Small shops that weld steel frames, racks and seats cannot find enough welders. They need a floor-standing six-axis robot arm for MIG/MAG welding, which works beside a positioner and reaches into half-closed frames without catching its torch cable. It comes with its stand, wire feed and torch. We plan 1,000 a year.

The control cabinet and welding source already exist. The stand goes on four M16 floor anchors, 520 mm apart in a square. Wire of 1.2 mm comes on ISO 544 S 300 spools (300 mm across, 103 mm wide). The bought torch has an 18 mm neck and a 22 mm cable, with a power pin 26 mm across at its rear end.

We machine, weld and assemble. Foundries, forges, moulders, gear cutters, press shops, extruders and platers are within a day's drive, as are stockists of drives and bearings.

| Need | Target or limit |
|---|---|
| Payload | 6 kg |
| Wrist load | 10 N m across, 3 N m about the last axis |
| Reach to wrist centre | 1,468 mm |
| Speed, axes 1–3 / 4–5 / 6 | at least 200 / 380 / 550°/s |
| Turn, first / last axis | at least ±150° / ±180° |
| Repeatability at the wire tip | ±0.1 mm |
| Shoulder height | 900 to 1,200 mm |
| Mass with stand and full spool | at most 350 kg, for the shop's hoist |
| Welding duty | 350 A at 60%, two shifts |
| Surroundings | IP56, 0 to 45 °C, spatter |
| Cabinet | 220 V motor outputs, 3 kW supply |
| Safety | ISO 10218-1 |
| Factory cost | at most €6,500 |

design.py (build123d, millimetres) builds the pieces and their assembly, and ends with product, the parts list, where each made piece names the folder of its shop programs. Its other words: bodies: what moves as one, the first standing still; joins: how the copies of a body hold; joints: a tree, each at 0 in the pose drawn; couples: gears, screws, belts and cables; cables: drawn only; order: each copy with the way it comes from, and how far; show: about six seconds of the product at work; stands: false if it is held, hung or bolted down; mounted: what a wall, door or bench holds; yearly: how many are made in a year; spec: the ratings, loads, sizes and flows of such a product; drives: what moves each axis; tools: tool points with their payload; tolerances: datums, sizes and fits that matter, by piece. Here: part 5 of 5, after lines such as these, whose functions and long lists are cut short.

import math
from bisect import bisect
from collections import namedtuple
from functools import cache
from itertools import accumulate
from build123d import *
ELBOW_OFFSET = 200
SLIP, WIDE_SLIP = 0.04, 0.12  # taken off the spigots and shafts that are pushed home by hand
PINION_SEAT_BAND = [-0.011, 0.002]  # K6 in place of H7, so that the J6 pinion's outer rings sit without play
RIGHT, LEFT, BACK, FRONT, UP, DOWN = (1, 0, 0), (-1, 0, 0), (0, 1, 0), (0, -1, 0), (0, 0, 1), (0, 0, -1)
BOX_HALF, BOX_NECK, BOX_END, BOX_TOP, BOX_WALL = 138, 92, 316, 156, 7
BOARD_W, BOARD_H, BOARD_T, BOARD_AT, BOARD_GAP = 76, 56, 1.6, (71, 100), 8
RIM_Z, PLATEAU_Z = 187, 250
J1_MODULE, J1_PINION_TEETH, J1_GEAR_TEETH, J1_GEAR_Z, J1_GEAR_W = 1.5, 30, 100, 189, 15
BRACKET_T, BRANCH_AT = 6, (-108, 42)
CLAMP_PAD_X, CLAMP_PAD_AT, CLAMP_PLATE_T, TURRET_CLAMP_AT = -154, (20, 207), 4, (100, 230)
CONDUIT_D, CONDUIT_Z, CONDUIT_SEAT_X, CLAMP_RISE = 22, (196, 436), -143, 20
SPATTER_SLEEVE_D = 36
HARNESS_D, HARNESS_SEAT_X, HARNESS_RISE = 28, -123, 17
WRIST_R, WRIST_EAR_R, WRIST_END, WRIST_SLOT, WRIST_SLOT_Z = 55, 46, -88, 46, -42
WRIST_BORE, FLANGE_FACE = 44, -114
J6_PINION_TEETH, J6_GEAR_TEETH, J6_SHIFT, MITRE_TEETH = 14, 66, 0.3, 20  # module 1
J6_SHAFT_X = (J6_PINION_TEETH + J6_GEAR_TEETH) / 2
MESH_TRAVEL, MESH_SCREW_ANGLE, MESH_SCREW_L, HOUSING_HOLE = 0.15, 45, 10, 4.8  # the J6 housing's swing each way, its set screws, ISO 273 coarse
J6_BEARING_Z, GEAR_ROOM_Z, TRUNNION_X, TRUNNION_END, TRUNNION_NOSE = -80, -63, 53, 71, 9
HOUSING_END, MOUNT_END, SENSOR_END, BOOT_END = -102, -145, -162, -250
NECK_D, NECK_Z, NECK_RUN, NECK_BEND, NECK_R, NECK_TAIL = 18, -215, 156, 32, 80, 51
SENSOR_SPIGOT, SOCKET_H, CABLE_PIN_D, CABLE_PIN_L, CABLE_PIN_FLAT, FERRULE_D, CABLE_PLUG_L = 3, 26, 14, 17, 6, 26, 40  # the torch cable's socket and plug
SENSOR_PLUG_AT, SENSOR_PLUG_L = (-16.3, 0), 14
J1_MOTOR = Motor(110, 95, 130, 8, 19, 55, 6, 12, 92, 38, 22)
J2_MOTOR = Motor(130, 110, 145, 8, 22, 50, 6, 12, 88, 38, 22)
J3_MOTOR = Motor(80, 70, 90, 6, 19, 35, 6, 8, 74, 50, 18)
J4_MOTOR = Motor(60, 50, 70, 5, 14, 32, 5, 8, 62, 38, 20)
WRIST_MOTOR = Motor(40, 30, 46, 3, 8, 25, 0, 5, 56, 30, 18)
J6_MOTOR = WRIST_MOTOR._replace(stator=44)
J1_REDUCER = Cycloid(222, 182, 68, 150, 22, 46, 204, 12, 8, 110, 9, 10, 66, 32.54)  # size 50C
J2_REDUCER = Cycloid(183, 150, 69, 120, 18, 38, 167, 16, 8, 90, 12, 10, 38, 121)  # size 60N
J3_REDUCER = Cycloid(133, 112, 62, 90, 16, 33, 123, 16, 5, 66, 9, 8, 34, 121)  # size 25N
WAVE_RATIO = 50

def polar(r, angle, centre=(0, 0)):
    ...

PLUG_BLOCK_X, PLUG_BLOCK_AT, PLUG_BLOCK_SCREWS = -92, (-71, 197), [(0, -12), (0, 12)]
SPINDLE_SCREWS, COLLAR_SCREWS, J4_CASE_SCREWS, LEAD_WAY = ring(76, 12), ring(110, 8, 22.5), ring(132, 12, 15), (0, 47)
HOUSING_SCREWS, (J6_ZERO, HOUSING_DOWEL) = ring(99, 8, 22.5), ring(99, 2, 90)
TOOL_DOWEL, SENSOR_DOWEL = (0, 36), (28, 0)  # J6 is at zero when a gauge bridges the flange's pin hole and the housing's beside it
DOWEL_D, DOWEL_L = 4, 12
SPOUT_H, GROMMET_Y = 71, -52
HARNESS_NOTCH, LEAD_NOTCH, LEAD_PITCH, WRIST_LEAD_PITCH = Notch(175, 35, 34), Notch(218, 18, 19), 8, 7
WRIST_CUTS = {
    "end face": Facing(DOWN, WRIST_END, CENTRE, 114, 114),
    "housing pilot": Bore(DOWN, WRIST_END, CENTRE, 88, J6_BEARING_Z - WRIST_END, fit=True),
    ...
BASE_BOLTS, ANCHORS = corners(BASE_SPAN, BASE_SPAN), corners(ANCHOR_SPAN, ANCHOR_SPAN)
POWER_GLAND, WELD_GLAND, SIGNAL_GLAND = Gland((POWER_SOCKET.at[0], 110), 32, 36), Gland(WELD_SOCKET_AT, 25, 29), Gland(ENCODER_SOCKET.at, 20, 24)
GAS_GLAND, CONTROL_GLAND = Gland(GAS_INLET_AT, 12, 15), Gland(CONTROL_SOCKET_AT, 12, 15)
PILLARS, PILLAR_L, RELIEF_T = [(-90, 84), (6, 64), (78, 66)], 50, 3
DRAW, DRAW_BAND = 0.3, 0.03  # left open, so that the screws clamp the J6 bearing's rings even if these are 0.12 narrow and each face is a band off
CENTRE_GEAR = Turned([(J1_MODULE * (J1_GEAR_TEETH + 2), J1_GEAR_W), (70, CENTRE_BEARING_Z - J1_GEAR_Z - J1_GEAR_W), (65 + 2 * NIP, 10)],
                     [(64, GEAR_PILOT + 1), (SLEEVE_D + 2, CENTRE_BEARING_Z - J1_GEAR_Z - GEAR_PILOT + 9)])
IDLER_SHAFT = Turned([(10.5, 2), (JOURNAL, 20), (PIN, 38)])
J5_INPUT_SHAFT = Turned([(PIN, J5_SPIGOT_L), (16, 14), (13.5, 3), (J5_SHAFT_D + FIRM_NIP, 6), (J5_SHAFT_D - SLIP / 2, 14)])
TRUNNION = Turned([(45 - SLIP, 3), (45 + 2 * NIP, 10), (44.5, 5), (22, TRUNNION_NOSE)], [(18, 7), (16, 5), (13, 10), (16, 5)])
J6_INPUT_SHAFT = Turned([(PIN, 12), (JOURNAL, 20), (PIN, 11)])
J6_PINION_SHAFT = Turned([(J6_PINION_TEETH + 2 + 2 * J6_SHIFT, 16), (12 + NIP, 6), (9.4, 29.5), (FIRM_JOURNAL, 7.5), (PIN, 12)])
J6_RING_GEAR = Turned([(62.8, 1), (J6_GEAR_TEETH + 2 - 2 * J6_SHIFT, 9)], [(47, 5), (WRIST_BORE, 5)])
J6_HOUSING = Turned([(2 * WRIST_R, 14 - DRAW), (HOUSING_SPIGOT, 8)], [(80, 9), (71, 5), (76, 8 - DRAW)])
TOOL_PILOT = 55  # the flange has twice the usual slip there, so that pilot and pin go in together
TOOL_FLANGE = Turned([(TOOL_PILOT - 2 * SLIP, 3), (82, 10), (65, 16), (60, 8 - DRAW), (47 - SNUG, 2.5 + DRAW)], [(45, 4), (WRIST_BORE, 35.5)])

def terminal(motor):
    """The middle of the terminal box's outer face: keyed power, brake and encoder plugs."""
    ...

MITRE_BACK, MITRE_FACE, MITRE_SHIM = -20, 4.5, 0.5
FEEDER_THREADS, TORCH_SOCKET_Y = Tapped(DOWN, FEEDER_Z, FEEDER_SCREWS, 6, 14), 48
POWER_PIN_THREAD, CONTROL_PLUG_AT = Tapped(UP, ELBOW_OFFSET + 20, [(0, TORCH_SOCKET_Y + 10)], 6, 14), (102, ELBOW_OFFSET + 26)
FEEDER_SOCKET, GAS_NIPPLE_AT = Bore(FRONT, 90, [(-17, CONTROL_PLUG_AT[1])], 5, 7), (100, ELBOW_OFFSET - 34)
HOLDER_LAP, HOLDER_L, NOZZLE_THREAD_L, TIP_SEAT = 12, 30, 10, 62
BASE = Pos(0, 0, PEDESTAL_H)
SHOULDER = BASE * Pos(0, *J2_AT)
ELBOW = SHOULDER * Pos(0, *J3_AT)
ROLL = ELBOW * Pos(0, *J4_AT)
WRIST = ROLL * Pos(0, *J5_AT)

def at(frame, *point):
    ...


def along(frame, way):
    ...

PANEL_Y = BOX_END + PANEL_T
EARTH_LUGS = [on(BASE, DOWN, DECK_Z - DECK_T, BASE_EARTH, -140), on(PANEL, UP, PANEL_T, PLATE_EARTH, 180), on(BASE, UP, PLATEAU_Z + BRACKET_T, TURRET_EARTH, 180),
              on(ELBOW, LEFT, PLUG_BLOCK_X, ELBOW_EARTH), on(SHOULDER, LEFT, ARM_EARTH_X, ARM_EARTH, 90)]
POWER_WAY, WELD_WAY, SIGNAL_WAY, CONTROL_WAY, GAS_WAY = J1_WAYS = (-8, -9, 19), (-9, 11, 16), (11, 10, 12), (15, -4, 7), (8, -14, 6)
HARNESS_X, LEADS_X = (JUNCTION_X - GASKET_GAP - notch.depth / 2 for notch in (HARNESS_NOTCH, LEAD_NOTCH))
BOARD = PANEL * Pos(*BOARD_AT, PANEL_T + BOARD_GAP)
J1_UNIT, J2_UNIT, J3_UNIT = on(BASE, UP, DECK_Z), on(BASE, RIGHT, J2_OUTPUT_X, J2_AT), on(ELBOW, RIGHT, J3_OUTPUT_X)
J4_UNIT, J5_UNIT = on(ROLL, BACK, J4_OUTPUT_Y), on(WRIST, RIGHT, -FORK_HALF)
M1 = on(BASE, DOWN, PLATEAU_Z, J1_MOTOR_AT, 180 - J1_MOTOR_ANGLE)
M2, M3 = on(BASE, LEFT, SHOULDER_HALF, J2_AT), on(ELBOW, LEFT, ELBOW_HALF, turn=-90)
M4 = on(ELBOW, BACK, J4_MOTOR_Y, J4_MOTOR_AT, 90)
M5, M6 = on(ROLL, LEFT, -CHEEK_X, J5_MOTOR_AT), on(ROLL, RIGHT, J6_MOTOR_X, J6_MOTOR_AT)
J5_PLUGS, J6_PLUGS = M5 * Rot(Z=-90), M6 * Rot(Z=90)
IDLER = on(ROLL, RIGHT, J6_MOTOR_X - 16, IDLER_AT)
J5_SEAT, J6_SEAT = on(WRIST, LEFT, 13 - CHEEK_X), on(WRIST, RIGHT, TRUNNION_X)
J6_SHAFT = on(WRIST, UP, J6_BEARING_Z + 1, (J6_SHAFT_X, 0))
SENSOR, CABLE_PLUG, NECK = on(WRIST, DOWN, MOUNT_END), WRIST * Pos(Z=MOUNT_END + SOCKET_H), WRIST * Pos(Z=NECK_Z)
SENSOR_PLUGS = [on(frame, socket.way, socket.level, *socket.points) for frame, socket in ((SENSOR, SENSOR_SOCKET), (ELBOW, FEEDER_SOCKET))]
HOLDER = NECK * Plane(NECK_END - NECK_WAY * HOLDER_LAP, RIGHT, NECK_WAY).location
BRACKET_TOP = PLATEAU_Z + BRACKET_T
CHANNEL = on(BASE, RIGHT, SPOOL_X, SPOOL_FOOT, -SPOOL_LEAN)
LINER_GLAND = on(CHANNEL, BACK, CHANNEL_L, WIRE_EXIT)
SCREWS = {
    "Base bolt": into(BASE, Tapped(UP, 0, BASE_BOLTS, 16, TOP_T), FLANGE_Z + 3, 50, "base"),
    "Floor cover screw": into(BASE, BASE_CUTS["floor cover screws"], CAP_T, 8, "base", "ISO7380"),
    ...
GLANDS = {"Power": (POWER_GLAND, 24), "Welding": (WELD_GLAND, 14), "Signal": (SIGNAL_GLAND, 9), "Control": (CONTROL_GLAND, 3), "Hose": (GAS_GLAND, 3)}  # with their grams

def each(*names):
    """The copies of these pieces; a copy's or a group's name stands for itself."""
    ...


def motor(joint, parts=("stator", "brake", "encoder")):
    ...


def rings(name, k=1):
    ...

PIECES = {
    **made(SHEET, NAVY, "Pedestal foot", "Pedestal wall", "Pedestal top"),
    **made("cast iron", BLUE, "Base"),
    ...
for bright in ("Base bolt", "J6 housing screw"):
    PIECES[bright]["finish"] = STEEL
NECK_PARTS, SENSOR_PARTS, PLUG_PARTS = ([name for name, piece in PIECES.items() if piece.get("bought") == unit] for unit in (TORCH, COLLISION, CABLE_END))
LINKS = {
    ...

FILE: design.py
    "elbow": ["Elbow housing", "J3 reducer case", "J3 oil seal", *motor("J3"), *motor("J4"), "Junction cover", "Elbow plug block", "Rear plate",
              "Feeder bracket", "Wire feeder", "J4 reducer case", "J4 belt", "J4 oil seal", "J3 case O ring", "J3 motor O ring", "J4 nut plate",
              "Junction gasket", "Harness grommet", "Lead grommet", "Rear gasket", "Earth lug-4", "Feeder insulator", "Feeder bush", "Feeder washer", "Power pin",
              "Sensor plug-2"],
    "forearm": ["Forearm", "J4 reducer output", "J4 spindle", "Guide tube", "J5 cover", "J6 cover", *motor("J5"), *motor("J6"), "Motor plate-1", "Motor plate-2",
                "J5 belt", "J6 first belt", "J6 second belt", "Idler seat", "Small bearing outer-1", "Small bearing outer-2", "J5 bearing seat",
                "J5 input bearing outer", "J5 reducer hub", "Support bearing outer", "Bearing cap", "Cover gasket",
                "Tube seal", "Spindle grommet", "Rear lip seal", "Zeroing plug"],
    "wrist": ["Wrist body", "J5 reducer case", "J5 oil seal", "Trunnion", "Support bearing inner", "Small bearing outer-3", "Small bearing outer-4",
              "Lower pinion bearing outer", "Upper pinion bearing outer", "J6 bearing outer", "J6 bearing housing", "J6 oil seal", "Wrist oil seal",
              "Retaining washer", "Housing dowel"],
    "flange": ["Tool flange", "J6 bearing inner", "J6 ring gear", "Wrist sleeve", "Torch mount", "Tool dowel", *SENSOR_PARTS, "Torch boot", "Boot clamp",
               *PLUG_PARTS, "Sensor plug-1", *NECK_PARTS, "Contact tip", "Gas nozzle"],
    "J1 input": ["J1 reducer input", "Centre gear", "Centre bearing inner"],
    "J1 rotor": ["J1 motor rotor", "J1 pinion", "Pinion washer"],
    "J2 rotor": ["J2 motor rotor", "J2 reducer input"],
    "J3 rotor": ["J3 motor rotor", "J3 reducer input"],
    "J4 input": ["J4 wave generator", "J4 pulley"],
    "J4 rotor": ["J4 motor rotor", "J4 motor pulley"],
    "J5 input": ["J5 input shaft", "J5 wave generator", "J5 pulley", "J5 input bearing inner"],
    "J5 rotor": ["J5 motor rotor", "Small pulley-1"],
    "J6 pinion": ["J6 pinion shaft", "Mitre gear-1", "Mitre shim-1", "Pinion spacer", "Lower pinion bearing inner", "Upper pinion bearing inner"],
    "J6 input": ["J6 input shaft", "Mitre gear-2", "Mitre shim-2", "Bearing spacer-2", "J6 pulley", "Small bearing inner-3", "Small bearing inner-4"],
    "J6 idler": ["Idler shaft", "Large pulley-1", "Small pulley-3", "Bearing spacer-1", "Small bearing inner-1", "Small bearing inner-2"],
    "J6 rotor": ["J6 motor rotor", "Small pulley-2"],
}


def hinge(name, parent, child, place, way=UP, travel=None):
    return {"name": name, "type": "hinge", "on": parent, "moves": child, "at": at(place, 0, 0, 0), "axis": along(place, way), **({"range": travel} if travel else {})}


JOINTS = [
    hinge("J1", "base", "turret", J1_UNIT * Pos(Z=34), UP, [-168, 168]),
    hinge("J2", "turret", "lower arm", J2_UNIT * Pos(Z=34), DOWN, [-140, 80]),
    hinge("J3", "lower arm", "elbow", J3_UNIT * Pos(Z=31), DOWN, [-78, 150]),
    hinge("J4", "elbow", "forearm", J4_UNIT * Pos(Z=22), DOWN, [-190, 190]),
    hinge("J5", "forearm", "wrist", WRIST, RIGHT, [-200, 40]),
    hinge("J6", "wrist", "flange", WRIST * Pos(Z=J6_BEARING_Z - 4), UP, [-210, 210]),
    hinge("J1 input", "turret", "J1 input", J1_UNIT * Pos(Z=50)), hinge("J1 rotor", "turret", "J1 rotor", M1, DOWN),
    hinge("J2 rotor", "turret", "J2 rotor", M2), hinge("J3 rotor", "elbow", "J3 rotor", M3),
    hinge("J4 input", "elbow", "J4 input", J4_UNIT * Pos(Z=22), DOWN), hinge("J4 rotor", "elbow", "J4 rotor", M4, DOWN),
    hinge("J5 input", "forearm", "J5 input", J5_SEAT * Pos(Z=17), DOWN), hinge("J5 rotor", "forearm", "J5 rotor", M5, DOWN),
    hinge("J6 pinion", "wrist", "J6 pinion", J6_SHAFT * Pos(Z=35)), hinge("J6 input", "wrist", "J6 input", J6_SEAT * Pos(Z=12)),
    hinge("J6 idler", "forearm", "J6 idler", IDLER * Pos(Z=10)), hinge("J6 rotor", "forearm", "J6 rotor", M6),
]


def couple(follows, drive, first, second, **how):
    return {"follows": follows, "drive": drive, "between": each(first, second), **how}

COUPLES = [
    couple("J1 input", "J1", "J1 reducer input", "J1 reducer output", ratio=-J1_REDUCER.ratio, unit=True),
    couple("J1 rotor", "J1 input", "J1 pinion", "Centre gear", ratio=-J1_GEAR_TEETH / J1_PINION_TEETH),
    couple("J2 rotor", "J2", "J2 reducer input", "J2 reducer output", ratio=J2_REDUCER.ratio, unit=True),
    couple("J3 rotor", "J3", "J3 reducer input", "J3 reducer output", ratio=-J3_REDUCER.ratio, unit=True),
    couple("J4 input", "J4", "J4 wave generator", "J4 reducer output", ratio=-WAVE_RATIO, unit=True),
    couple("J4 rotor", "J4 input", "J4 motor pulley", "J4 pulley", belt="J4 belt-1"),
    couple("J5 input", "J5", "J5 wave generator", "J5 reducer case", ratio=-WAVE_RATIO, unit=True),
    couple("J5 rotor", "J5 input", "Small pulley-1", "J5 pulley", belt="J5 belt-1"),
    couple("J6 pinion", "J6", "J6 pinion shaft", "J6 ring gear", ratio=-J6_GEAR_TEETH / J6_PINION_TEETH),
    couple("J6 input", "J6 pinion", "Mitre gear-2", "Mitre gear-1", ratio=1),
    couple("J6 idler", "J6 input", "Small pulley-3", "J6 pulley", belt="J6 second belt-1"),  # this belt passes J5, and the controller makes up for it
    couple("J6 rotor", "J6 idler", "Small pulley-2", "Large pulley-1", belt="J6 first belt-1"),
]


def drive(joint, rated, peak, speed, **more):
    return {"joint": joint, "by": each(*motor(joint, ("stator", "rotor"))), "rated": rated, "peak": peak, "speed": speed, "brake": True, **more}


DRIVES = [drive("J1", 490, 1225, 230), drive("J2", 600, 1500, 230), drive("J3", 230, 610, 230),
          drive("J4", 58, 110, 430), drive("J5", 16, 34, 430), drive("J6", 5, 10, 630, **{"with": "J5"})]

# Pressed inner rings. The outer rings slide in up to their shoulders; both rings of the J6 bearing are pushed in and clamped by screws.
SEATS = [("Small bearing", 1, "Idler shaft"), ("Small bearing", 2, "Idler shaft"), ("Small bearing", 3, "J6 input shaft"), ("Small bearing", 4, "J6 input shaft"),
         ("J5 input bearing", 1, "J5 input shaft"), ("Support bearing", 1, "Trunnion"), ("Centre bearing", 1, "Centre gear"),
         ("Lower pinion bearing", 1, "J6 pinion shaft"), ("Upper pinion bearing", 1, "J6 pinion shaft")]
# Pins m6 in reamed holes, and the sleeves that are stretched over the stop pins.
PINNED = [("Base dowel", "Pedestal top"), ("Stop pin-1", "Base"), ("Stop pin-2", "Turret"), ("Elbow stop pin", "Lower arm"), ("Housing dowel", "Wrist body"),
          ("Tool dowel", "Torch mount"), ("Stop buffer-1", "Stop pin-1"), ("Stop buffer-2", "Stop pin-2"), ("Elbow buffer", "Elbow stop pin")]
STUCK = [("Floor gasket", "Base"), ("Connector gasket", "Connector plate"), ("Junction gasket", "Junction cover"), ("Rear gasket", "Rear plate"),
         ("Cover gasket-1", "J5 cover"), ("Cover gasket-2", "J6 cover")]
JOINS = [
    *([wall, plate, "weld"] for wall in each("Pedestal wall") for plate in each("Pedestal foot", "Pedestal top")),  # MAG fillets
    [*each("Pedestal wall"), "weld"],
    *([rings(name, k)[0], *each(seat), "press"] for name, k, seat in SEATS),
    *([pin, *each(seat), "press"] for pins, seat in PINNED for pin in each(pins)),
    *([*each(foam, seat), "glue"] for foam, seat in STUCK),  # by their adhesive backing
    # Lip seals are drawn at their nominal sizes, without the oversize by which they grip
    *([*each(seal, seat), "press"] for seal, seat in (("Sleeve oil seal", "Turret"), ("J4 oil seal", "Elbow housing"), ("J6 oil seal", "J6 bearing housing"))),
    *([post, "Connector plate-1", "press"] for post in each("Board stand off")),
    *([*each(rubber, seat), "press"] for rubber, seat in (("Wrist oil seal", "Wrist body"), ("Rear lip seal", "Guide tube"), ("Sleeve grommet", "Turret"),
                                                         ("Sleeve bush", "Cable sleeve"), ("Spindle grommet", "J4 spindle"), ("Zeroing plug", "Forearm"))),
    *([*each(rubber, seat), "glue"] for rubber, seat in (("Tube seal", "Forearm"),
                                                        ("Harness grommet", "Junction cover"), ("Lead grommet", "Junction cover"))),  # contact adhesive
    ["Guide tube-1", "J4 spindle-1", "glue"],  # retaining compound
    ["Boot clamp-1", "Torch boot-1", "clamp"], ["Torch boot-1", "Shock sensor-1", "clamp"],
    ["Wrist sleeve-1", "Tool flange-1", "press"],
    ["Nozzle holder-1", "Torch neck-1", "crimp"], ["Tip holder-1", "Neck conductor-1", "solder"],  # as the neck is sold: swaged, and silver-soldered
]


def seat(steps, k, grade):
    """A turned diameter that is held to a grade."""
    return {"at": [steps[k][0] / 2, 0, sum(s[1] for s in steps[:k]) + steps[k][1] / 2], "size": grade}


def shoulder(steps, k):
    """The face at the upper end of a turned step, which sets the draw on the J6 bearing."""
    return {"at": [(steps[k][0] + steps[k + 1][0]) / 4 * c for c in polar(1, 35)] + [sum(s[1] for s in steps[:k + 1])], "place": DRAW_BAND}


def journals(piece, *steps, grade="js5"):
    """Bearing seats are drawn at the middle of their bands."""
    return {"features": [seat(piece.outside, k, grade) for k in steps]}


def pinned(face, pilot, pin, *more):
    """A face with its pilot, and the pin hole that clocks it."""
    return {"datums": [[*polar(39, 30), face], pilot], "features": [{"at": [*TOOL_DOWEL, pin], "d": DOWEL_D, "size": "H7", "position": 0.02}, *more]}


def housing_holes(z, d):
    """The J6 housing's bolt circle, placed so that its clearance is left for the swing."""
    return [{"at": [*p, z], "d": d, "position": 0.15} for p in HOUSING_SCREWS]


TOLERANCES = {
    "Centre gear": journals(CENTRE_GEAR, 2), "Idler shaft": journals(IDLER_SHAFT, 1), "J5 input shaft": journals(J5_INPUT_SHAFT, 3),
    "J6 input shaft": journals(J6_INPUT_SHAFT, 1), "J6 pinion shaft": journals(J6_PINION_SHAFT, 1, 3), "Trunnion": journals(TRUNNION, 1, grade="js6"),
    "Tool flange": pinned(3, [TOOL_PILOT / 2 - SLIP, 0, 1.5], 6, *(seat(TOOL_FLANGE.outside, k, "h6") for k in (3, 4)),
                          *(shoulder(TOOL_FLANGE.outside, k) for k in (2, 3))),
    "Torch mount": pinned(FLANGE_FACE - MOUNT_END, [TOOL_PILOT / 2, 0, 29], 28),
    "J6 ring gear": {"features": [seat(J6_RING_GEAR.inside, 0, "H6")]},
    "J6 bearing housing": {"datums": [shoulder(J6_HOUSING.inside, 1)["at"], seat(J6_HOUSING.inside, 2, "H6")["at"]],
                           "features": [seat(J6_HOUSING.inside, 2, "H6"), shoulder(J6_HOUSING.outside, 0),
                                        {**seat(J6_HOUSING.outside, 1, "h8"), "position": 0.03}, *housing_holes(9, HOUSING_HOLE)]},
    "Wrist body": {"datums": [[-J6_SHAFT_X, 0, J6_BEARING_Z], [-WRIST_CUTS["housing pilot"].d / 2, 0, J6_BEARING_Z - 4]],
                   "features": [{"at": [5 - WRIST_R, 0, WRIST_END], "place": DRAW_BAND}, *housing_holes(J6_BEARING_Z - 4, WRIST_CUTS["housing screws"].d),
                                {"at": [J6_SHAFT_X, 0, GEAR_ROOM_Z + 3], "d": WRIST_CUTS["lower bearing seat"].d, "size": PINION_SEAT_BAND, "position": 0.02},
                                {"at": [J6_SHAFT_X, 0, MITRE_BACK - 3], "d": WRIST_CUTS["upper bearing seat"].d, "size": PINION_SEAT_BAND}]},
}


# ================================================================ order of assembly

def put(names, way=None, travel=80):
    step = {"put": each(*([names] if isinstance(names, str) else names))}
    return {**step, "from": list(way), "travel": travel} if way else step


def fasten(name):
    kind = SCREWS[name]
    return put(name, along(kind.places[0], UP), kind.length + 2)


def steer(name, *moves):
    return {"put": each(name), "path": moves}


def group(name, *steps):
    return {"group": name, "steps": list(steps)}


def lay(name):
    return {"put": each(name), "in_place": "wound"}  # an endless belt, slipped over its pulleys while they stand slack


def whole(joint):
    return motor(joint, ("stator", "rotor", "brake", "encoder"))


def cycloid(joint):
    return [f"{joint} reducer case", f"{joint} reducer output", f"{joint} reducer input", f"{joint} oil seal"]


TIP = along(HOLDER, UP)
ORDER = [
    put("Pedestal foot"), put("Pedestal wall-1", UP), put("Pedestal wall-2", UP, 600), put("Pedestal top", UP),
    put("Anchor stud", UP), put("Anchor washer", UP), put("Anchor nut", UP),
    group("J1 gearing", put(cycloid("J1")), put("Centre gear", UP), fasten("Centre gear screw"), put(rings("Centre bearing"), UP)),
    group("base casting", put("Base"), put("Stop pin-1", UP), put("Stop buffer-1", UP), fasten("J1 outlet plug")),
    group("waist", put("Turret"), put("Sleeve oil seal", DOWN, 100), put("J1 case O ring", DOWN), put("@J1 gearing", DOWN, 100), fasten("J1 case screw"),
          put("J1 output O ring", DOWN), put("@base casting", DOWN, 120), fasten("J1 output screw"),
          put("Sleeve O ring", DOWN, 110), put("Cable sleeve", DOWN, 270), fasten("Sleeve screw"), put("Sleeve bush", DOWN, 110), put("Sleeve grommet", UP),
          put("Earth lug-1", DOWN, 110), fasten("Base earth screw"), put("Floor gasket", DOWN),
          put("Floor cover", DOWN), fasten("Floor cover screw")),
    put("Base dowel", UP), put("@waist", UP), *(steer(washer, (0, 0, 14), (x, y / 2, 0)) for washer, (x, y) in zip(each("Base washer"), BASE_BOLTS)),
    *(steer(bolt, (0, 0, 56), (x, y / 2, 0)) for bolt, (x, y) in zip(each("Base bolt"), BASE_BOLTS)),
    put("Lifting eye", UP, 20),
    group("relief", put("Relief plate"), put([f"{name} gland" for name in GLANDS], FRONT),
          put(["Power gland nut", "Welding gland nut", "Signal gland nut", "Gland nut-3", "Gland nut-4"], BACK), put("Relief pillar", BACK), fasten("Relief plate screw")),
    group("panel", put("Connector plate"), put("Board stand off", BACK), put("Power socket", BACK), put("Encoder socket", BACK), fasten("Socket screw"),
          put("Welding socket", BACK), put("Welding socket nut", FRONT), put("Gas inlet", BACK), put("Gas inlet nut", FRONT),
          put("Control socket", BACK), put("Control socket nut", FRONT), put("Connector gasket", FRONT),
          put("Vent plug", BACK), put("Gland nut-1", FRONT), put("Earth lug-2", FRONT), fasten("Plate earth screw"), put("Battery board", FRONT), fasten("Board screw"),
          put("@relief", FRONT), fasten("Pillar screw")),
    put("@panel", BACK), fasten("Connector plate screw"),
    group("J1 motor", put(whole("J1")), put("J1 pinion", DOWN), put("Pinion washer", DOWN), fasten("Pinion screw")),
    put("J1 motor O ring", UP), put("@J1 motor", UP, 100), fasten("J1 motor screw"), fasten("J1 grease plug"), put("J1 guard", UP, 200), fasten("J1 guard screw"),
    group("cable bracket", put("Cable bracket"), put("Harness branch", UP), fasten("Branch screw"), put("Earth lug-3", UP), fasten("Turret earth screw")),
    put("@cable bracket", UP, 200), fasten("Cable bracket screw"),
    group("clamp", put("Clamp plate"), put("Turret clamp", LEFT), put("Clamp nut", RIGHT)), put("@clamp", LEFT), fasten("Clamp plate screw"),
    put("J2 case O ring", LEFT), put(cycloid("J2"), LEFT, 130), fasten("J2 case screw"), fasten("J2 grease plug"),
    put("J2 motor O ring", RIGHT), put(whole("J2"), RIGHT), fasten("J2 motor screw"), fasten("J2 input screw"),
    put("J2 guard", RIGHT, 200), fasten("J2 guard screw"), put("Stop pin-2", LEFT), put("Stop buffer-2", LEFT),
    put("J2 output O ring", LEFT), put("Lower arm", LEFT), fasten("J2 output screw"), fasten("J2 outlet plug"), put("Shoulder cap", LEFT), fasten("Shoulder cap screw"),
    put("Elbow stop pin", RIGHT), put("Elbow buffer", RIGHT), put("Earth lug-5", LEFT), fasten("Arm earth screw"),
    put("Conduit clamp", LEFT), put("Harness clamp", RIGHT),
    group("J4 gearing", put(["J4 reducer case", "J4 reducer output", "J4 wave generator"]), put("J4 pulley", BACK), fasten("J4 pulley set screw")),
    group("J4 motor", put(whole("J4")), put("J4 motor pulley", BACK), fasten("J4 motor set screw")),
    group("elbow", put("Elbow housing"), put("J3 case O ring", LEFT), put(cycloid("J3"), LEFT, 130), fasten("J3 case screw"),
          put("J3 motor O ring", RIGHT), put(whole("J3"), RIGHT), fasten("J3 motor screw"),
          fasten("J3 input screw"), fasten("J3 grease plug"), put("J4 oil seal", FRONT), put("@J4 gearing", BACK, 120), fasten("J4 case screw"),
          put("Elbow plug block", LEFT), fasten("Plug block screw"), put("Earth lug-4", LEFT), fasten("Elbow earth screw")),
    put("J3 output O ring", RIGHT), put("@elbow", RIGHT), fasten("J3 output screw"), fasten("J3 outlet plug"), put("Elbow cap", LEFT), fasten("Elbow cap screw"),
    group("J6 pinion", put("J6 pinion shaft"), put(rings("Lower pinion bearing"), UP), put("Pinion spacer", UP), put(rings("Upper pinion bearing"), UP),
          put("Mitre shim-1", UP), put("Mitre gear-1", UP), fasten("Lower mitre set screw")),
    group("J6 output", put("J6 bearing housing"), put("J6 oil seal", DOWN), put(rings("J6 bearing"), UP), put("Tool flange", DOWN),
          put("Wrist sleeve", UP), put("J6 ring gear", UP), fasten("Ring gear screw")),
    # The wrist body is warmed to 80 C to take the pinion's bearings. Once it is cold, and with the housing's screws snug, the mesh screws
    # set the backlash at the tightest place of a whole turn; the housing's screws are tightened last.
    group("wrist", put("Wrist body"), put("Wrist oil seal", DOWN), put("@J6 pinion", DOWN, 100), put("Retaining washer", DOWN), fasten("Retaining screw"),
          fasten("J6 grease plug"), put("Housing dowel", DOWN), put("@J6 output", DOWN), fasten("J6 housing screw"),
          *(put(copy, along(place, UP), MESH_SCREW_L + 2) for copy, place in zip(each("J6 mesh screw"), SCREWS["J6 mesh screw"].places)),
          put(["J5 reducer case", "J5 reducer hub", "J5 wave generator", "J5 oil seal"], LEFT), fasten("J5 case screw")),
    group("mitre shaft", put("J6 input shaft"), put(rings("Small bearing", 3), LEFT), put("Mitre shim-2", LEFT), put("Mitre gear-2", LEFT),
          fasten("Upper mitre set screw"), put("Bearing spacer-2", RIGHT)),
    group("J6 input", put("Trunnion"), put("@mitre shaft", LEFT), put(rings("Small bearing", 4), RIGHT)),
    group("J5 shaft", put("J5 input shaft"), put(rings("J5 input bearing"), LEFT), put("J5 pulley", LEFT), fasten("J5 pulley set screw")),
    group("J5 input", put("J5 bearing seat"), put("@J5 shaft", LEFT)),
    group("idler shaft", put("Idler shaft"), put(rings("Small bearing", 1), RIGHT), put("Bearing spacer-1", RIGHT)),
    group("idler", put("Idler seat"), put("@idler shaft", LEFT), put(rings("Small bearing", 2), RIGHT),
          put("Large pulley-1", RIGHT), fasten("Idler inner set screw"), put("Small pulley-3", RIGHT), fasten("Idler outer set screw")),
    group("J5 motor", put(whole("J5")), put("Motor plate-1", LEFT), fasten("J5 motor screw"), put("Small pulley-1", LEFT), fasten("J5 motor set screw")),
    group("J6 motor", put(whole("J6")), put("Motor plate-2", RIGHT), fasten("J6 motor screw"), put("Small pulley-2", RIGHT), fasten("J6 motor set screw")),
    # Each wrist motor is plugged in outside its window and then slid home. A belt is laid slack, and its screws are tightened under a spring balance's pull.
    group("forearm", put("Forearm"), put("Tube seal", BACK, 140), put("J4 spindle", BACK), fasten("Collar screw"),
          steer("Spindle grommet", (0, 25, 0), (0, 0, 60)), put("Guide tube", BACK, 240),
          put("@wrist", FRONT, 130), put("@J5 input", LEFT), fasten("J5 input screw"), fasten("J5 hub screw"),
          put("@J6 input", RIGHT), fasten("Trunnion screw"),
          put(rings("Support bearing"), RIGHT), put("Bearing cap", RIGHT), fasten("Bearing cap screw"), put("Zeroing plug", RIGHT), put("J6 pulley", RIGHT),
          fasten("J6 pulley set screw"), put("@idler", RIGHT), put("@J6 motor", RIGHT, 150), lay("J6 first belt"), lay("J6 second belt"),
          fasten("Idler seat screw"), fasten("J6 plate screw"), put("@J5 motor", LEFT, 140), lay("J5 belt"), fasten("J5 plate screw")),
    put("@forearm", FRONT, 200), fasten("Spindle screw"), put("J4 nut plate", BACK), put("@J4 motor", FRONT, 160), lay("J4 belt"), put("J4 motor screw", FRONT, 140),
    group("rear cover", put("Rear plate"), put("Rear gasket", FRONT)), put("@rear cover", BACK), fasten("Rear plate screw"), put("Rear lip seal", BACK),
    group("junction", put("Junction cover"), put("Harness grommet", RIGHT), put("Lead grommet", RIGHT), put("Junction gasket", RIGHT)),
    put("@junction", LEFT), fasten("Junction cover screw"),
    group("J5 side", put("J5 cover"), put("Cover gasket-1", RIGHT)), put("@J5 side", LEFT), fasten("J5 cover screw"),
    group("J6 side", put("J6 cover"), put("Cover gasket-2", LEFT)), put("@J6 side", RIGHT), fasten("J6 cover screw"),
    put("Feeder bracket", BACK), fasten("Feeder bracket screw"), put("Feeder insulator", UP), put("Wire feeder", UP),
    put("Feeder bush", DOWN), put("Feeder washer", DOWN), fasten("Feeder screw"),
    group("mount", put("Torch mount"), put("Tool dowel-1", UP), put("Tool dowel-2", DOWN)), put("@mount", DOWN), fasten("Tool screw"),
    # The made-up torch cable is coupled to the sensor on the bench, and is then threaded from the wrist, its power pin first.
    group("sensor", put(SENSOR_PARTS), put("Sensor plug-1", UP), put(PLUG_PARTS, UP)), put("@sensor", DOWN, 100), fasten("Sensor screw"),
    put("Power pin", FRONT, 800), fasten("Power pin screw"), put("Sensor plug-2", FRONT, 30), put("Torch boot", DOWN, 120), put("Boot clamp", DOWN, 120),
    put(NECK_PARTS, DOWN), put("Contact tip", TIP), put("Gas nozzle", TIP),
    group("spool holder", put("Spool bracket"), put("Spool hub", RIGHT), fasten("Spool hub screw"),
          put("Liner gland", along(LINER_GLAND, UP)), put("Gland nut-2", along(LINER_GLAND, DOWN), 20)),
    put("@spool holder", RIGHT), fasten("Spool bracket screw"), put(["Wire spool", "Welding wire"], RIGHT, 130), put("Spool nut", RIGHT),
]


# ================================================================ cables

def run(body, frame, *points, way=None):
    """Stops of a cable; way, where a clamp or grommet holds it straight."""
    return [(body, Vector(at(frame, *p)), way) for p in points]


def cable(d, finish, start, end, stops):
    """A cable through stops that leaves along start and arrives along end."""
    points = [p for _, p, _ in stops]
    ways = [Vector(start), *((b - a).normalized() * (c - b).length + (c - b).normalized() * (b - a).length
                             for a, b, c in zip(points, points[1:], points[2:])), Vector(end)]
    through = [[body, [round(c, 1) for c in p], [round(c, 3) for c in held or way.normalized()]] for (body, p, held), way in zip(stops, ways)]
    return {"d": d, "finish": finish, "through": through}


def leads(d, place, size, start, apart, stops):
    """A motor's power and brake lead and, beside it, its encoder lead."""
    stops = stops + run(stops[-1][0], place, terminal(size))
    return [cable(thick, SHEATH, start, along(place, LEFT), [(body, p + Vector(apart) * side, way) for body, p, way in stops])
            for thick, side in ((d, 1), (5, -1))]


def waist_loop(size, back, way, loop, *points):
    """From a socket through its gland, three quarters of a turn round the base's barrel, in to the axis and up it to the turret's grommet.
    The metre between gland and grommet lies loose and greased, so that J1 twists it by less than 180 degrees a metre."""
    (x, y, _), (z, rise, turn, start) = way, loop
    centre = (x + turn, y + rise)
    r, end = math.hypot(*centre) + turn, math.degrees(math.atan2(centre[1], centre[0]))
    arcs = [(r, start + (360 + end - start) * k / 6, (0, 0)) for k in range(6)] + [(turn, end + (180 - end) * k / 3, centre) for k in range(4)]
    return (run("base", BASE, *((size.at[0], level, size.at[1]) for level in (back, GLAND_END)), way=FRONT) + run("base", BASE, *points)
            + [stop for radius, a, about in arcs for stop in run("base", BASE, (*polar(radius, a, about), z), way=(*polar(1, a + 90), 0))]
            + run("base", BASE, (x, *polar(rise, 225, (y + rise, z + rise))), way=(0, *polar(1, 135)))
            + run("base", BASE, (x, y, z + rise), way=UP) + run("turret", BASE, (x, y, PLATEAU_Z), way=UP))


def arch(way, entry):
    """From the turret's grommet over to the harness branch."""
    bore, r = Vector(way[:2]), math.dist(way[:2], entry) / 2
    out = (Vector(entry) - bore).normalized()
    return [stop for a in range(180, -1, -45) for (u, v), (du, dv) in [(polar(r, a, (r, BRANCH_TOP)), polar(1, a - 90))]
            for stop in run("turret", BASE, bore + out * u + Vector(0, 0, v), way=tuple(out * du + Vector(0, 0, dv)))]


def in_harness(aside):
    """Up the lower arm inside the harness's sleeve, beside the motor leads, and out of it short of the elbow."""
    return [(body, Vector(p) + Vector(RIGHT).cross(Vector(way)).normalized() * aside, tuple(way)) for body, p, way in HARNESS["through"][1:11]]


def elbow_leads(place, size, z, *points):
    """From the elbow's plug block, out by the grommet, to the J3 or J4 motor."""
    return leads(6, place, size, LEFT, (LEAD_PITCH / 2, 0, 0), run("elbow", ELBOW, (PLUG_FACE + 4, -77, z))
                 + run("elbow", ELBOW, (LEADS_X, GROMMET_Y - 3, z), way=BACK) + run("elbow", ELBOW, *points))


def wrist_leads(side, plugs, size, quarters, *points):
    """A wrist motor's power and brake lead and its encoder lead: from the elbow's plug block, in two loose turns round the J4 spindle,
    and round the guide tube in a loop that lets the motor come out of its window plugged in."""
    pair, u = [], side * WRIST_LEAD_PITCH / 2
    for d, v in ((6, -WRIST_LEAD_PITCH / 2), (5, WRIST_LEAD_PITCH / 2)):
        coil = [(x, u - 105 - WRIST_LEAD_PITCH / 2 * k, z) for k in range(8) for x, z in [polar(50 + v, 135 - 90 * k)]]
        way = [(LEAD_WAY[0] + u, y, LEAD_WAY[1] + v) for y in (-158, -195)]
        loop = [(x, u - 232 - 4 * k, z) for k in range(quarters) for x, z in [polar(46 + v, 45 - 90 * k)]]
        pair.append(cable(d, SHEATH, FRONT, along(plugs, UP),
                          run("elbow", ROLL, (u - 104, PLUG_BLOCK_AT[0] - 10, 10 + v), (-87, u - 107, 14 + v), *coil[:5])
                          + run("forearm", ROLL, *coil[5:], (-24, u - 128, 29 + v)) + run("forearm", ROLL, *way, way=FRONT)
                          + run("forearm", ROLL, *loop, *(Vector(p) + Vector(apart) * v for p, apart in points))
                          + run("forearm", plugs, terminal(size) + Vector(0, -side * v, -11))))
    return pair


SHEATH, BRANCH_TOP, PLUG_FACE, CLAMP_X = "black rubber", BRACKET_TOP + 50, PLUG_BLOCK_X - 24, CONDUIT_SEAT_X - CLAMP_RISE
EARTH, SOCKET_BACK, GLAND_END = "#8fb520 plastic", PANEL_Y - 14, BOX_END - PILLAR_L - 30
# The loops in the base: their level, the radii of the bend up and of the turn inward, and the angle at which they meet the barrel
POWER_LOOP, WELD_LOOP, SIGNAL_LOOP, CONTROL_LOOP, GAS_LOOP = (29, 60, 60, 151), (47, 48, 50, 125), (61, 36, 38, 140), (24, 45, 34, 125), (24, 57, 42, 130)
WIRE_GUIDE = run("turret", LINER_GLAND, (0, 0, 20), way=along(LINER_GLAND, UP)) + run("turret", BASE, (268, 322, 738), (222, 352, 822))
INLET_WAY = (0.6, -0.6, 0.5)
WIRE_INLET = run("elbow", BASE, (-70, 290, 1205), way=INLET_WAY) + run("elbow", ROLL, (0, 222, 0))
HARNESS_FOOT = run("turret", BASE, (-120, 10, 280), (-130, -70, 300), (-136, -140, 370)) + run("lower arm", SHOULDER, (-134, 0, 60))
HARNESS = cable(HARNESS_D, "grey fabric", FRONT, (0.5, -0.9, 0),  # the arm's harness
                HARNESS_FOOT + run("lower arm", SHOULDER, (-112, 0, 135))
                + run("lower arm", SHOULDER, *((HARNESS_SEAT_X + HARNESS_RISE, 0, z) for z in CONDUIT_Z), way=UP) + run("lower arm", SHOULDER, (-150, 0, 512))
                + run("elbow", ELBOW, (-212, -4, -25), (-220, 20, 48), (-184, 32, 118), (-154, 2, 162))
                + run("elbow", ELBOW, (HARNESS_X, GROMMET_Y, HARNESS_NOTCH.z), way=FRONT) + run("elbow", ELBOW, (PLUG_FACE - 16, -88, HARNESS_NOTCH.z)))
CONDUIT = (run("turret", BASE, (-42, 61, 338), way=(-0.27, 0.85, 0.46)) + run("turret", BASE, (-48, 139, 343), (-70, 214, 303), (-128, 225, 256), (-171, 175, 231))
           + run("turret", BASE, (CLAMP_PAD_X - CLAMP_PLATE_T - CLAMP_RISE, *TURRET_CLAMP_AT), way=FRONT)
           + run("turret", BASE, (-180, 12, 236), (-180, -91, 277), (-172, -150, 370))
           + run("lower arm", SHOULDER, (CLAMP_X, 0, 90), *((CLAMP_X, 0, z) for z in CONDUIT_Z), (CLAMP_X - 3, 0, 460))
           + run("elbow", ELBOW, (-212, 14, -80), (-264, 28, 40), (-190, 50, 158), (-36, 70, ELBOW_OFFSET)))
# The rails all come from the cabinet, which holds the six servo drives and the two-channel stop circuit that takes their torque off:
#   220 V drive outputs, at most 18 A (J1), 22 A (J2), 12 A (J3), 8 A (J4), 3 A (J5) and 0.9 A (J6: 10 N m at the flange), and 24 V brake outputs,
#     3 A in all: power socket (J1 and J2 on doubled poles), power trunk (6 x 2.5, 3 x 1.5, 3 x 1, 6 x 0.5, 12 x 0.34 and 4 mm2, screened),
#     harness branch, then the J1 and J2 power leads, or the arm's harness, elbow plug block and the power leads of J3 to J6.
#   5 V 1 A for the encoders, with their RS-485 pairs: encoder socket, signal trunk (18 screened pairs), then the same ways by the six encoder leads.
#   3.6 V 0.3 mA for the encoders' turn counters: battery board, its lead, signal trunk.
#   24 V 4 A for the wire feeder and gas valve, and the 24 V loop of the collision sensor into the stop circuit: control socket,
#     control lead (8 x 0.5, in the harness's sleeve), the feeder's control plug; the sensor's pair goes on from the feeder's M5 socket,
#     under the torch cable's jacket, to the M5 socket on the sensor.
#   Protective earth: power socket, lugs on the base, the connector plate, the cable bracket, the lower arm and the elbow; a core of each power lead
#     to its motor's housing, which is screwed to its link. Each rail has its fuse or breaker in the cabinet, and the cell its own on the battery board.
#   Shielding gas, 15 l/min: gas inlet, hose in the harness's sleeve, the feeder's valve, torch cable, its plug, sensor contact, neck, tip holder, nozzle.
#   Welding current, 350 A at 32 V and 60% duty from the welding source, insulated from the arm all the way: welding socket, welding cable
#     (70 mm2, alone in its conduit), feeder, power pin, torch cable, its plug, sensor contact, neck conductor, tip holder, contact tip; back by the work.
CABLES = [
    cable(POWER_WAY[2], SHEATH, FRONT, DOWN,  # the power trunk
          waist_loop(POWER_GLAND, SOCKET_BACK, POWER_WAY, POWER_LOOP, (-46, 170, 83), (-71, 116, 36)) + arch(POWER_WAY, (-102, 57))),
    cable(SIGNAL_WAY[2], SHEATH, FRONT, DOWN,  # the signal trunk
          waist_loop(SIGNAL_GLAND, SOCKET_BACK, SIGNAL_WAY, SIGNAL_LOOP, (-44, 190, 56), (-34, 130, 63))
          + run("turret", BASE, (7, 10, 306), (-36, 24, 348), (-92, 24, BRANCH_TOP))),
    cable(3, SHEATH, FRONT, BACK, run("base", BOARD, (25, -6, BOARD_T)) + run("base", BASE, (80, 280, 92), (-6, 276, 74), (-25, SOCKET_BACK, 58))),  # battery
    cable(4, EARTH, FRONT, UP,  # protective earth to the base
          run("base", BASE, (-90, SOCKET_BACK, 112), (-84, 200, 112), (-59, 124, 82), (-46, 77, 68)) + run("base", EARTH_LUGS[0], (12, 0, 2))),
    cable(4, EARTH, FRONT, RIGHT, run("base", BASE, (-20, SOCKET_BACK, 116), (-22, 290, 98), (-16, 302, 81)) + run("base", EARTH_LUGS[1], (14, 0, 2))),  # to the plate
    cable(4, EARTH, BACK, DOWN, run("turret", BASE, (-92, BRANCH_AT[1] + 31, BRACKET_TOP + 24)) + run("turret", EARTH_LUGS[2], (12, 0, 2))),  # to the turret
    cable(4, EARTH, FRONT, (0.5, 0, 0.9), HARNESS_FOOT + run("lower arm", SHOULDER, (-112, 0, 108)) + run("lower arm", EARTH_LUGS[4], (12, 0, 2.5))),  # to the arm
    cable(4, EARTH, UP, (0.5, -0.9, 0), run("elbow", ELBOW, (PLUG_FACE + 12, PLUG_BLOCK_AT[0], PLUG_BLOCK_AT[1] + 32)) + run("elbow", EARTH_LUGS[3], (12, 0, 2.5))),  # to the elbow
    *leads(9, M1, J1_MOTOR, UP, (-3, 3, 2), run("turret", BASE, (-124, 52, BRANCH_TOP), (-90, 10, 378), (-30, -18, 376))),
    *leads(9, M2, J2_MOTOR, UP, (-4, 0, 3), run("turret", BASE, (-124, 26, BRANCH_TOP), (-100, -4, 352), (-40, -34, 368), (56, -32, 422), (125, -30, 430))),
    HARNESS,
    *({**HARNESS, "d": SPATTER_SLEEVE_D, "through": loop} for loop in (HARNESS["through"][1:4], HARNESS["through"][7:11])),  # loose sleeves on its two open loops
    *elbow_leads(M3, J3_MOTOR, LEAD_NOTCH.z - LEAD_PITCH / 2, (-112, 30, 200), (-20, 30, 240), (80, 42, 282), (140, 42, 268), (188, 34, 216),
                 (194, 18, 140), (160, 4, 92)),
    *elbow_leads(M4, J4_MOTOR, LEAD_NOTCH.z + LEAD_PITCH / 2, (-112, 8, 200), (-20, 26, 146), (90, 8, 128), (120, -90, 135)),
    *wrist_leads(1, J5_PLUGS, WRIST_MOTOR, 4, ((-26, -267, 53), UP), ((26, -298, 74), (0.9, 0, 0.5)), ((33, -308, 70), RIGHT)),
    *wrist_leads(-1, J6_PLUGS, J6_MOTOR, 3, ((-38, -249, 18), LEFT), ((-50, -275, 52), LEFT)),
    cable(WELD_WAY[2], SHEATH, FRONT, RIGHT, waist_loop(WELD_GLAND, PANEL_Y - 18, WELD_WAY, WELD_LOOP, (26, 170, 48)) + CONDUIT),  # the welding cable
    cable(CONDUIT_D, SHEATH, BACK, RIGHT, CONDUIT),  # its conduit, a rubber hose of bore 17
    cable(CONTROL_WAY[2], SHEATH, FRONT, RIGHT,  # the control lead
          waist_loop(CONTROL_GLAND, SOCKET_BACK, CONTROL_WAY, CONTROL_LOOP, (60, 165, 30)) + run("turret", BASE, (4, -24, 298), (-80, -28, 300))
          + in_harness(-9) + run("elbow", ELBOW, (-151, 73, 166), (-132, 90, 212), (-92, 98, 242), (-44, *CONTROL_PLUG_AT))),
    cable(GAS_WAY[2], "black plastic", FRONT, RIGHT,  # the gas hose
          waist_loop(GAS_GLAND, PANEL_Y - 16, GAS_WAY, GAS_LOOP, (4, 165, 26)) + run("turret", BASE, (-8, -30, 282), (-80, -30, 276))
          + in_harness(9) + run("elbow", ELBOW, (-130, 56, 150), (-44, *GAS_NIPPLE_AT))),
    cable(22, SHEATH, FRONT, DOWN,  # the torch cable: current, gas, wire and the collision sensor's pair; its bow in the fork is the slack for J5
          run("elbow", ROLL, (0, TORCH_SOCKET_Y - 30, 0)) + run("forearm", ROLL, (0, -290, 0), (0, -430, 0), (0, -594, 48), way=FRONT)
          + run("wrist", WRIST, (0, 0, -22), (0, 0, -56), way=DOWN) + run("flange", CABLE_PLUG, (0, 0, CABLE_PLUG_L))),
    cable(3, SHEATH, UP, (0.6, 0, 0.8),  # the sensor's pair, from its plug into the torch cable's jacket
          run("flange", SENSOR_PLUGS[0], (0, 0, SENSOR_PLUG_L), (1, 0, 62), way=UP) + run("flange", CABLE_PLUG, (-10, 0, CABLE_PLUG_L + 14))),
    cable(3, SHEATH, FRONT, (0.3, -0.9, -0.4),  # and from the feeder
          run("elbow", SENSOR_PLUGS[1], (0, 0, SENSOR_PLUG_L)) + run("elbow", ROLL, (-14, 40, 22), (-6, 9, 8))),
    cable(7, "#b3222a plastic", along(CHANNEL, BACK), FRONT,  # the wire's liner
          run("turret", LINER_GLAND, (0, 0, 4)) + WIRE_GUIDE + run("turret", BASE, (124, 356, 838), (-45, 330, 750), (-165, 330, 701), (-263, 330, 736), (-298, 330, 854))
          + run("elbow", BASE, (-201, 330, 1094)) + WIRE_INLET),
    cable(18, SHEATH, along(CHANNEL, BACK), (-0.8, 0.2, 0.55), WIRE_GUIDE),
    cable(16, SHEATH, INLET_WAY, FRONT, WIRE_INLET),
    cable(4, "steel", DOWN, TIP,  # the wire's liner in plug, sensor and neck; the gas flows round it
          run("flange", CABLE_PLUG, (0, 0, CABLE_PLUG_L)) + run("flange", NECK, (0, 0, -NECK_RUN), way=DOWN)
          + run("flange", HOLDER, (0, 0, HOLDER_LAP - NECK_TAIL), (0, 0, TIP_SEAT - 7), way=TIP)),
]

SHOW = [
    {"move": {"J1": 55, "J2": -22, "J3": -12, "J4": 25, "J5": -30, "J6": -40}, "seconds": 1.3},  # swing to the work
    {"move": {"J1": 55, "J2": -38, "J3": -14, "J4": 35, "J5": -45, "J6": -70}, "seconds": 0.7},  # come down to the seam
    {"move": {"J1": 20, "J2": -38, "J3": -14, "J4": -35, "J5": -45, "J6": 150}, "seconds": 2.4, "steady": True},  # weld
    {"move": {"J1": 20, "J2": -15, "J3": 5, "J4": 0, "J5": -70, "J6": 90}, "seconds": 0.7},  # lift off
    {"move": {"J1": 0, "J2": 0, "J3": 0, "J4": 0, "J5": 0, "J6": 0}, "seconds": 1},
]

product = {
    "name": "Six-axis welding robot arm on a pedestal",
    "yearly": 1000,
    "pieces": PIECES,
    "bodies": {body: each(*names, *(name for name, kind in SCREWS.items() if kind.body == body)) for body, names in LINKS.items()},
    "joins": JOINS,
    "joints": JOINTS,
    "couples": COUPLES,
    "drives": DRIVES,
    "tools": [{"on": "Tool flange-1", "at": at(WRIST, 0, 0, FLANGE_FACE), "payload_kg": 6}],
    "tolerances": TOLERANCES,
    "cables": CABLES,
    "order": ORDER,
    "show": SHOW,
    "stands": False,
    "mounted": each("Pedestal foot", "Anchor stud"),
    # The volts are the drives' output, the watts the cabinet's.
    "spec": {"grams": 271000, "ip": 56, "volts": 220, "watts": 3000, "celsius": [0, 45],
             "flows": [{"of": "shielding gas", "bar": 0.1, "in": at(CABLE_PLUG, 0, 0, CABLE_PLUG_L - 5), "out": at(HOLDER, 5.5, 0, 80), "bore": 2}]},
}
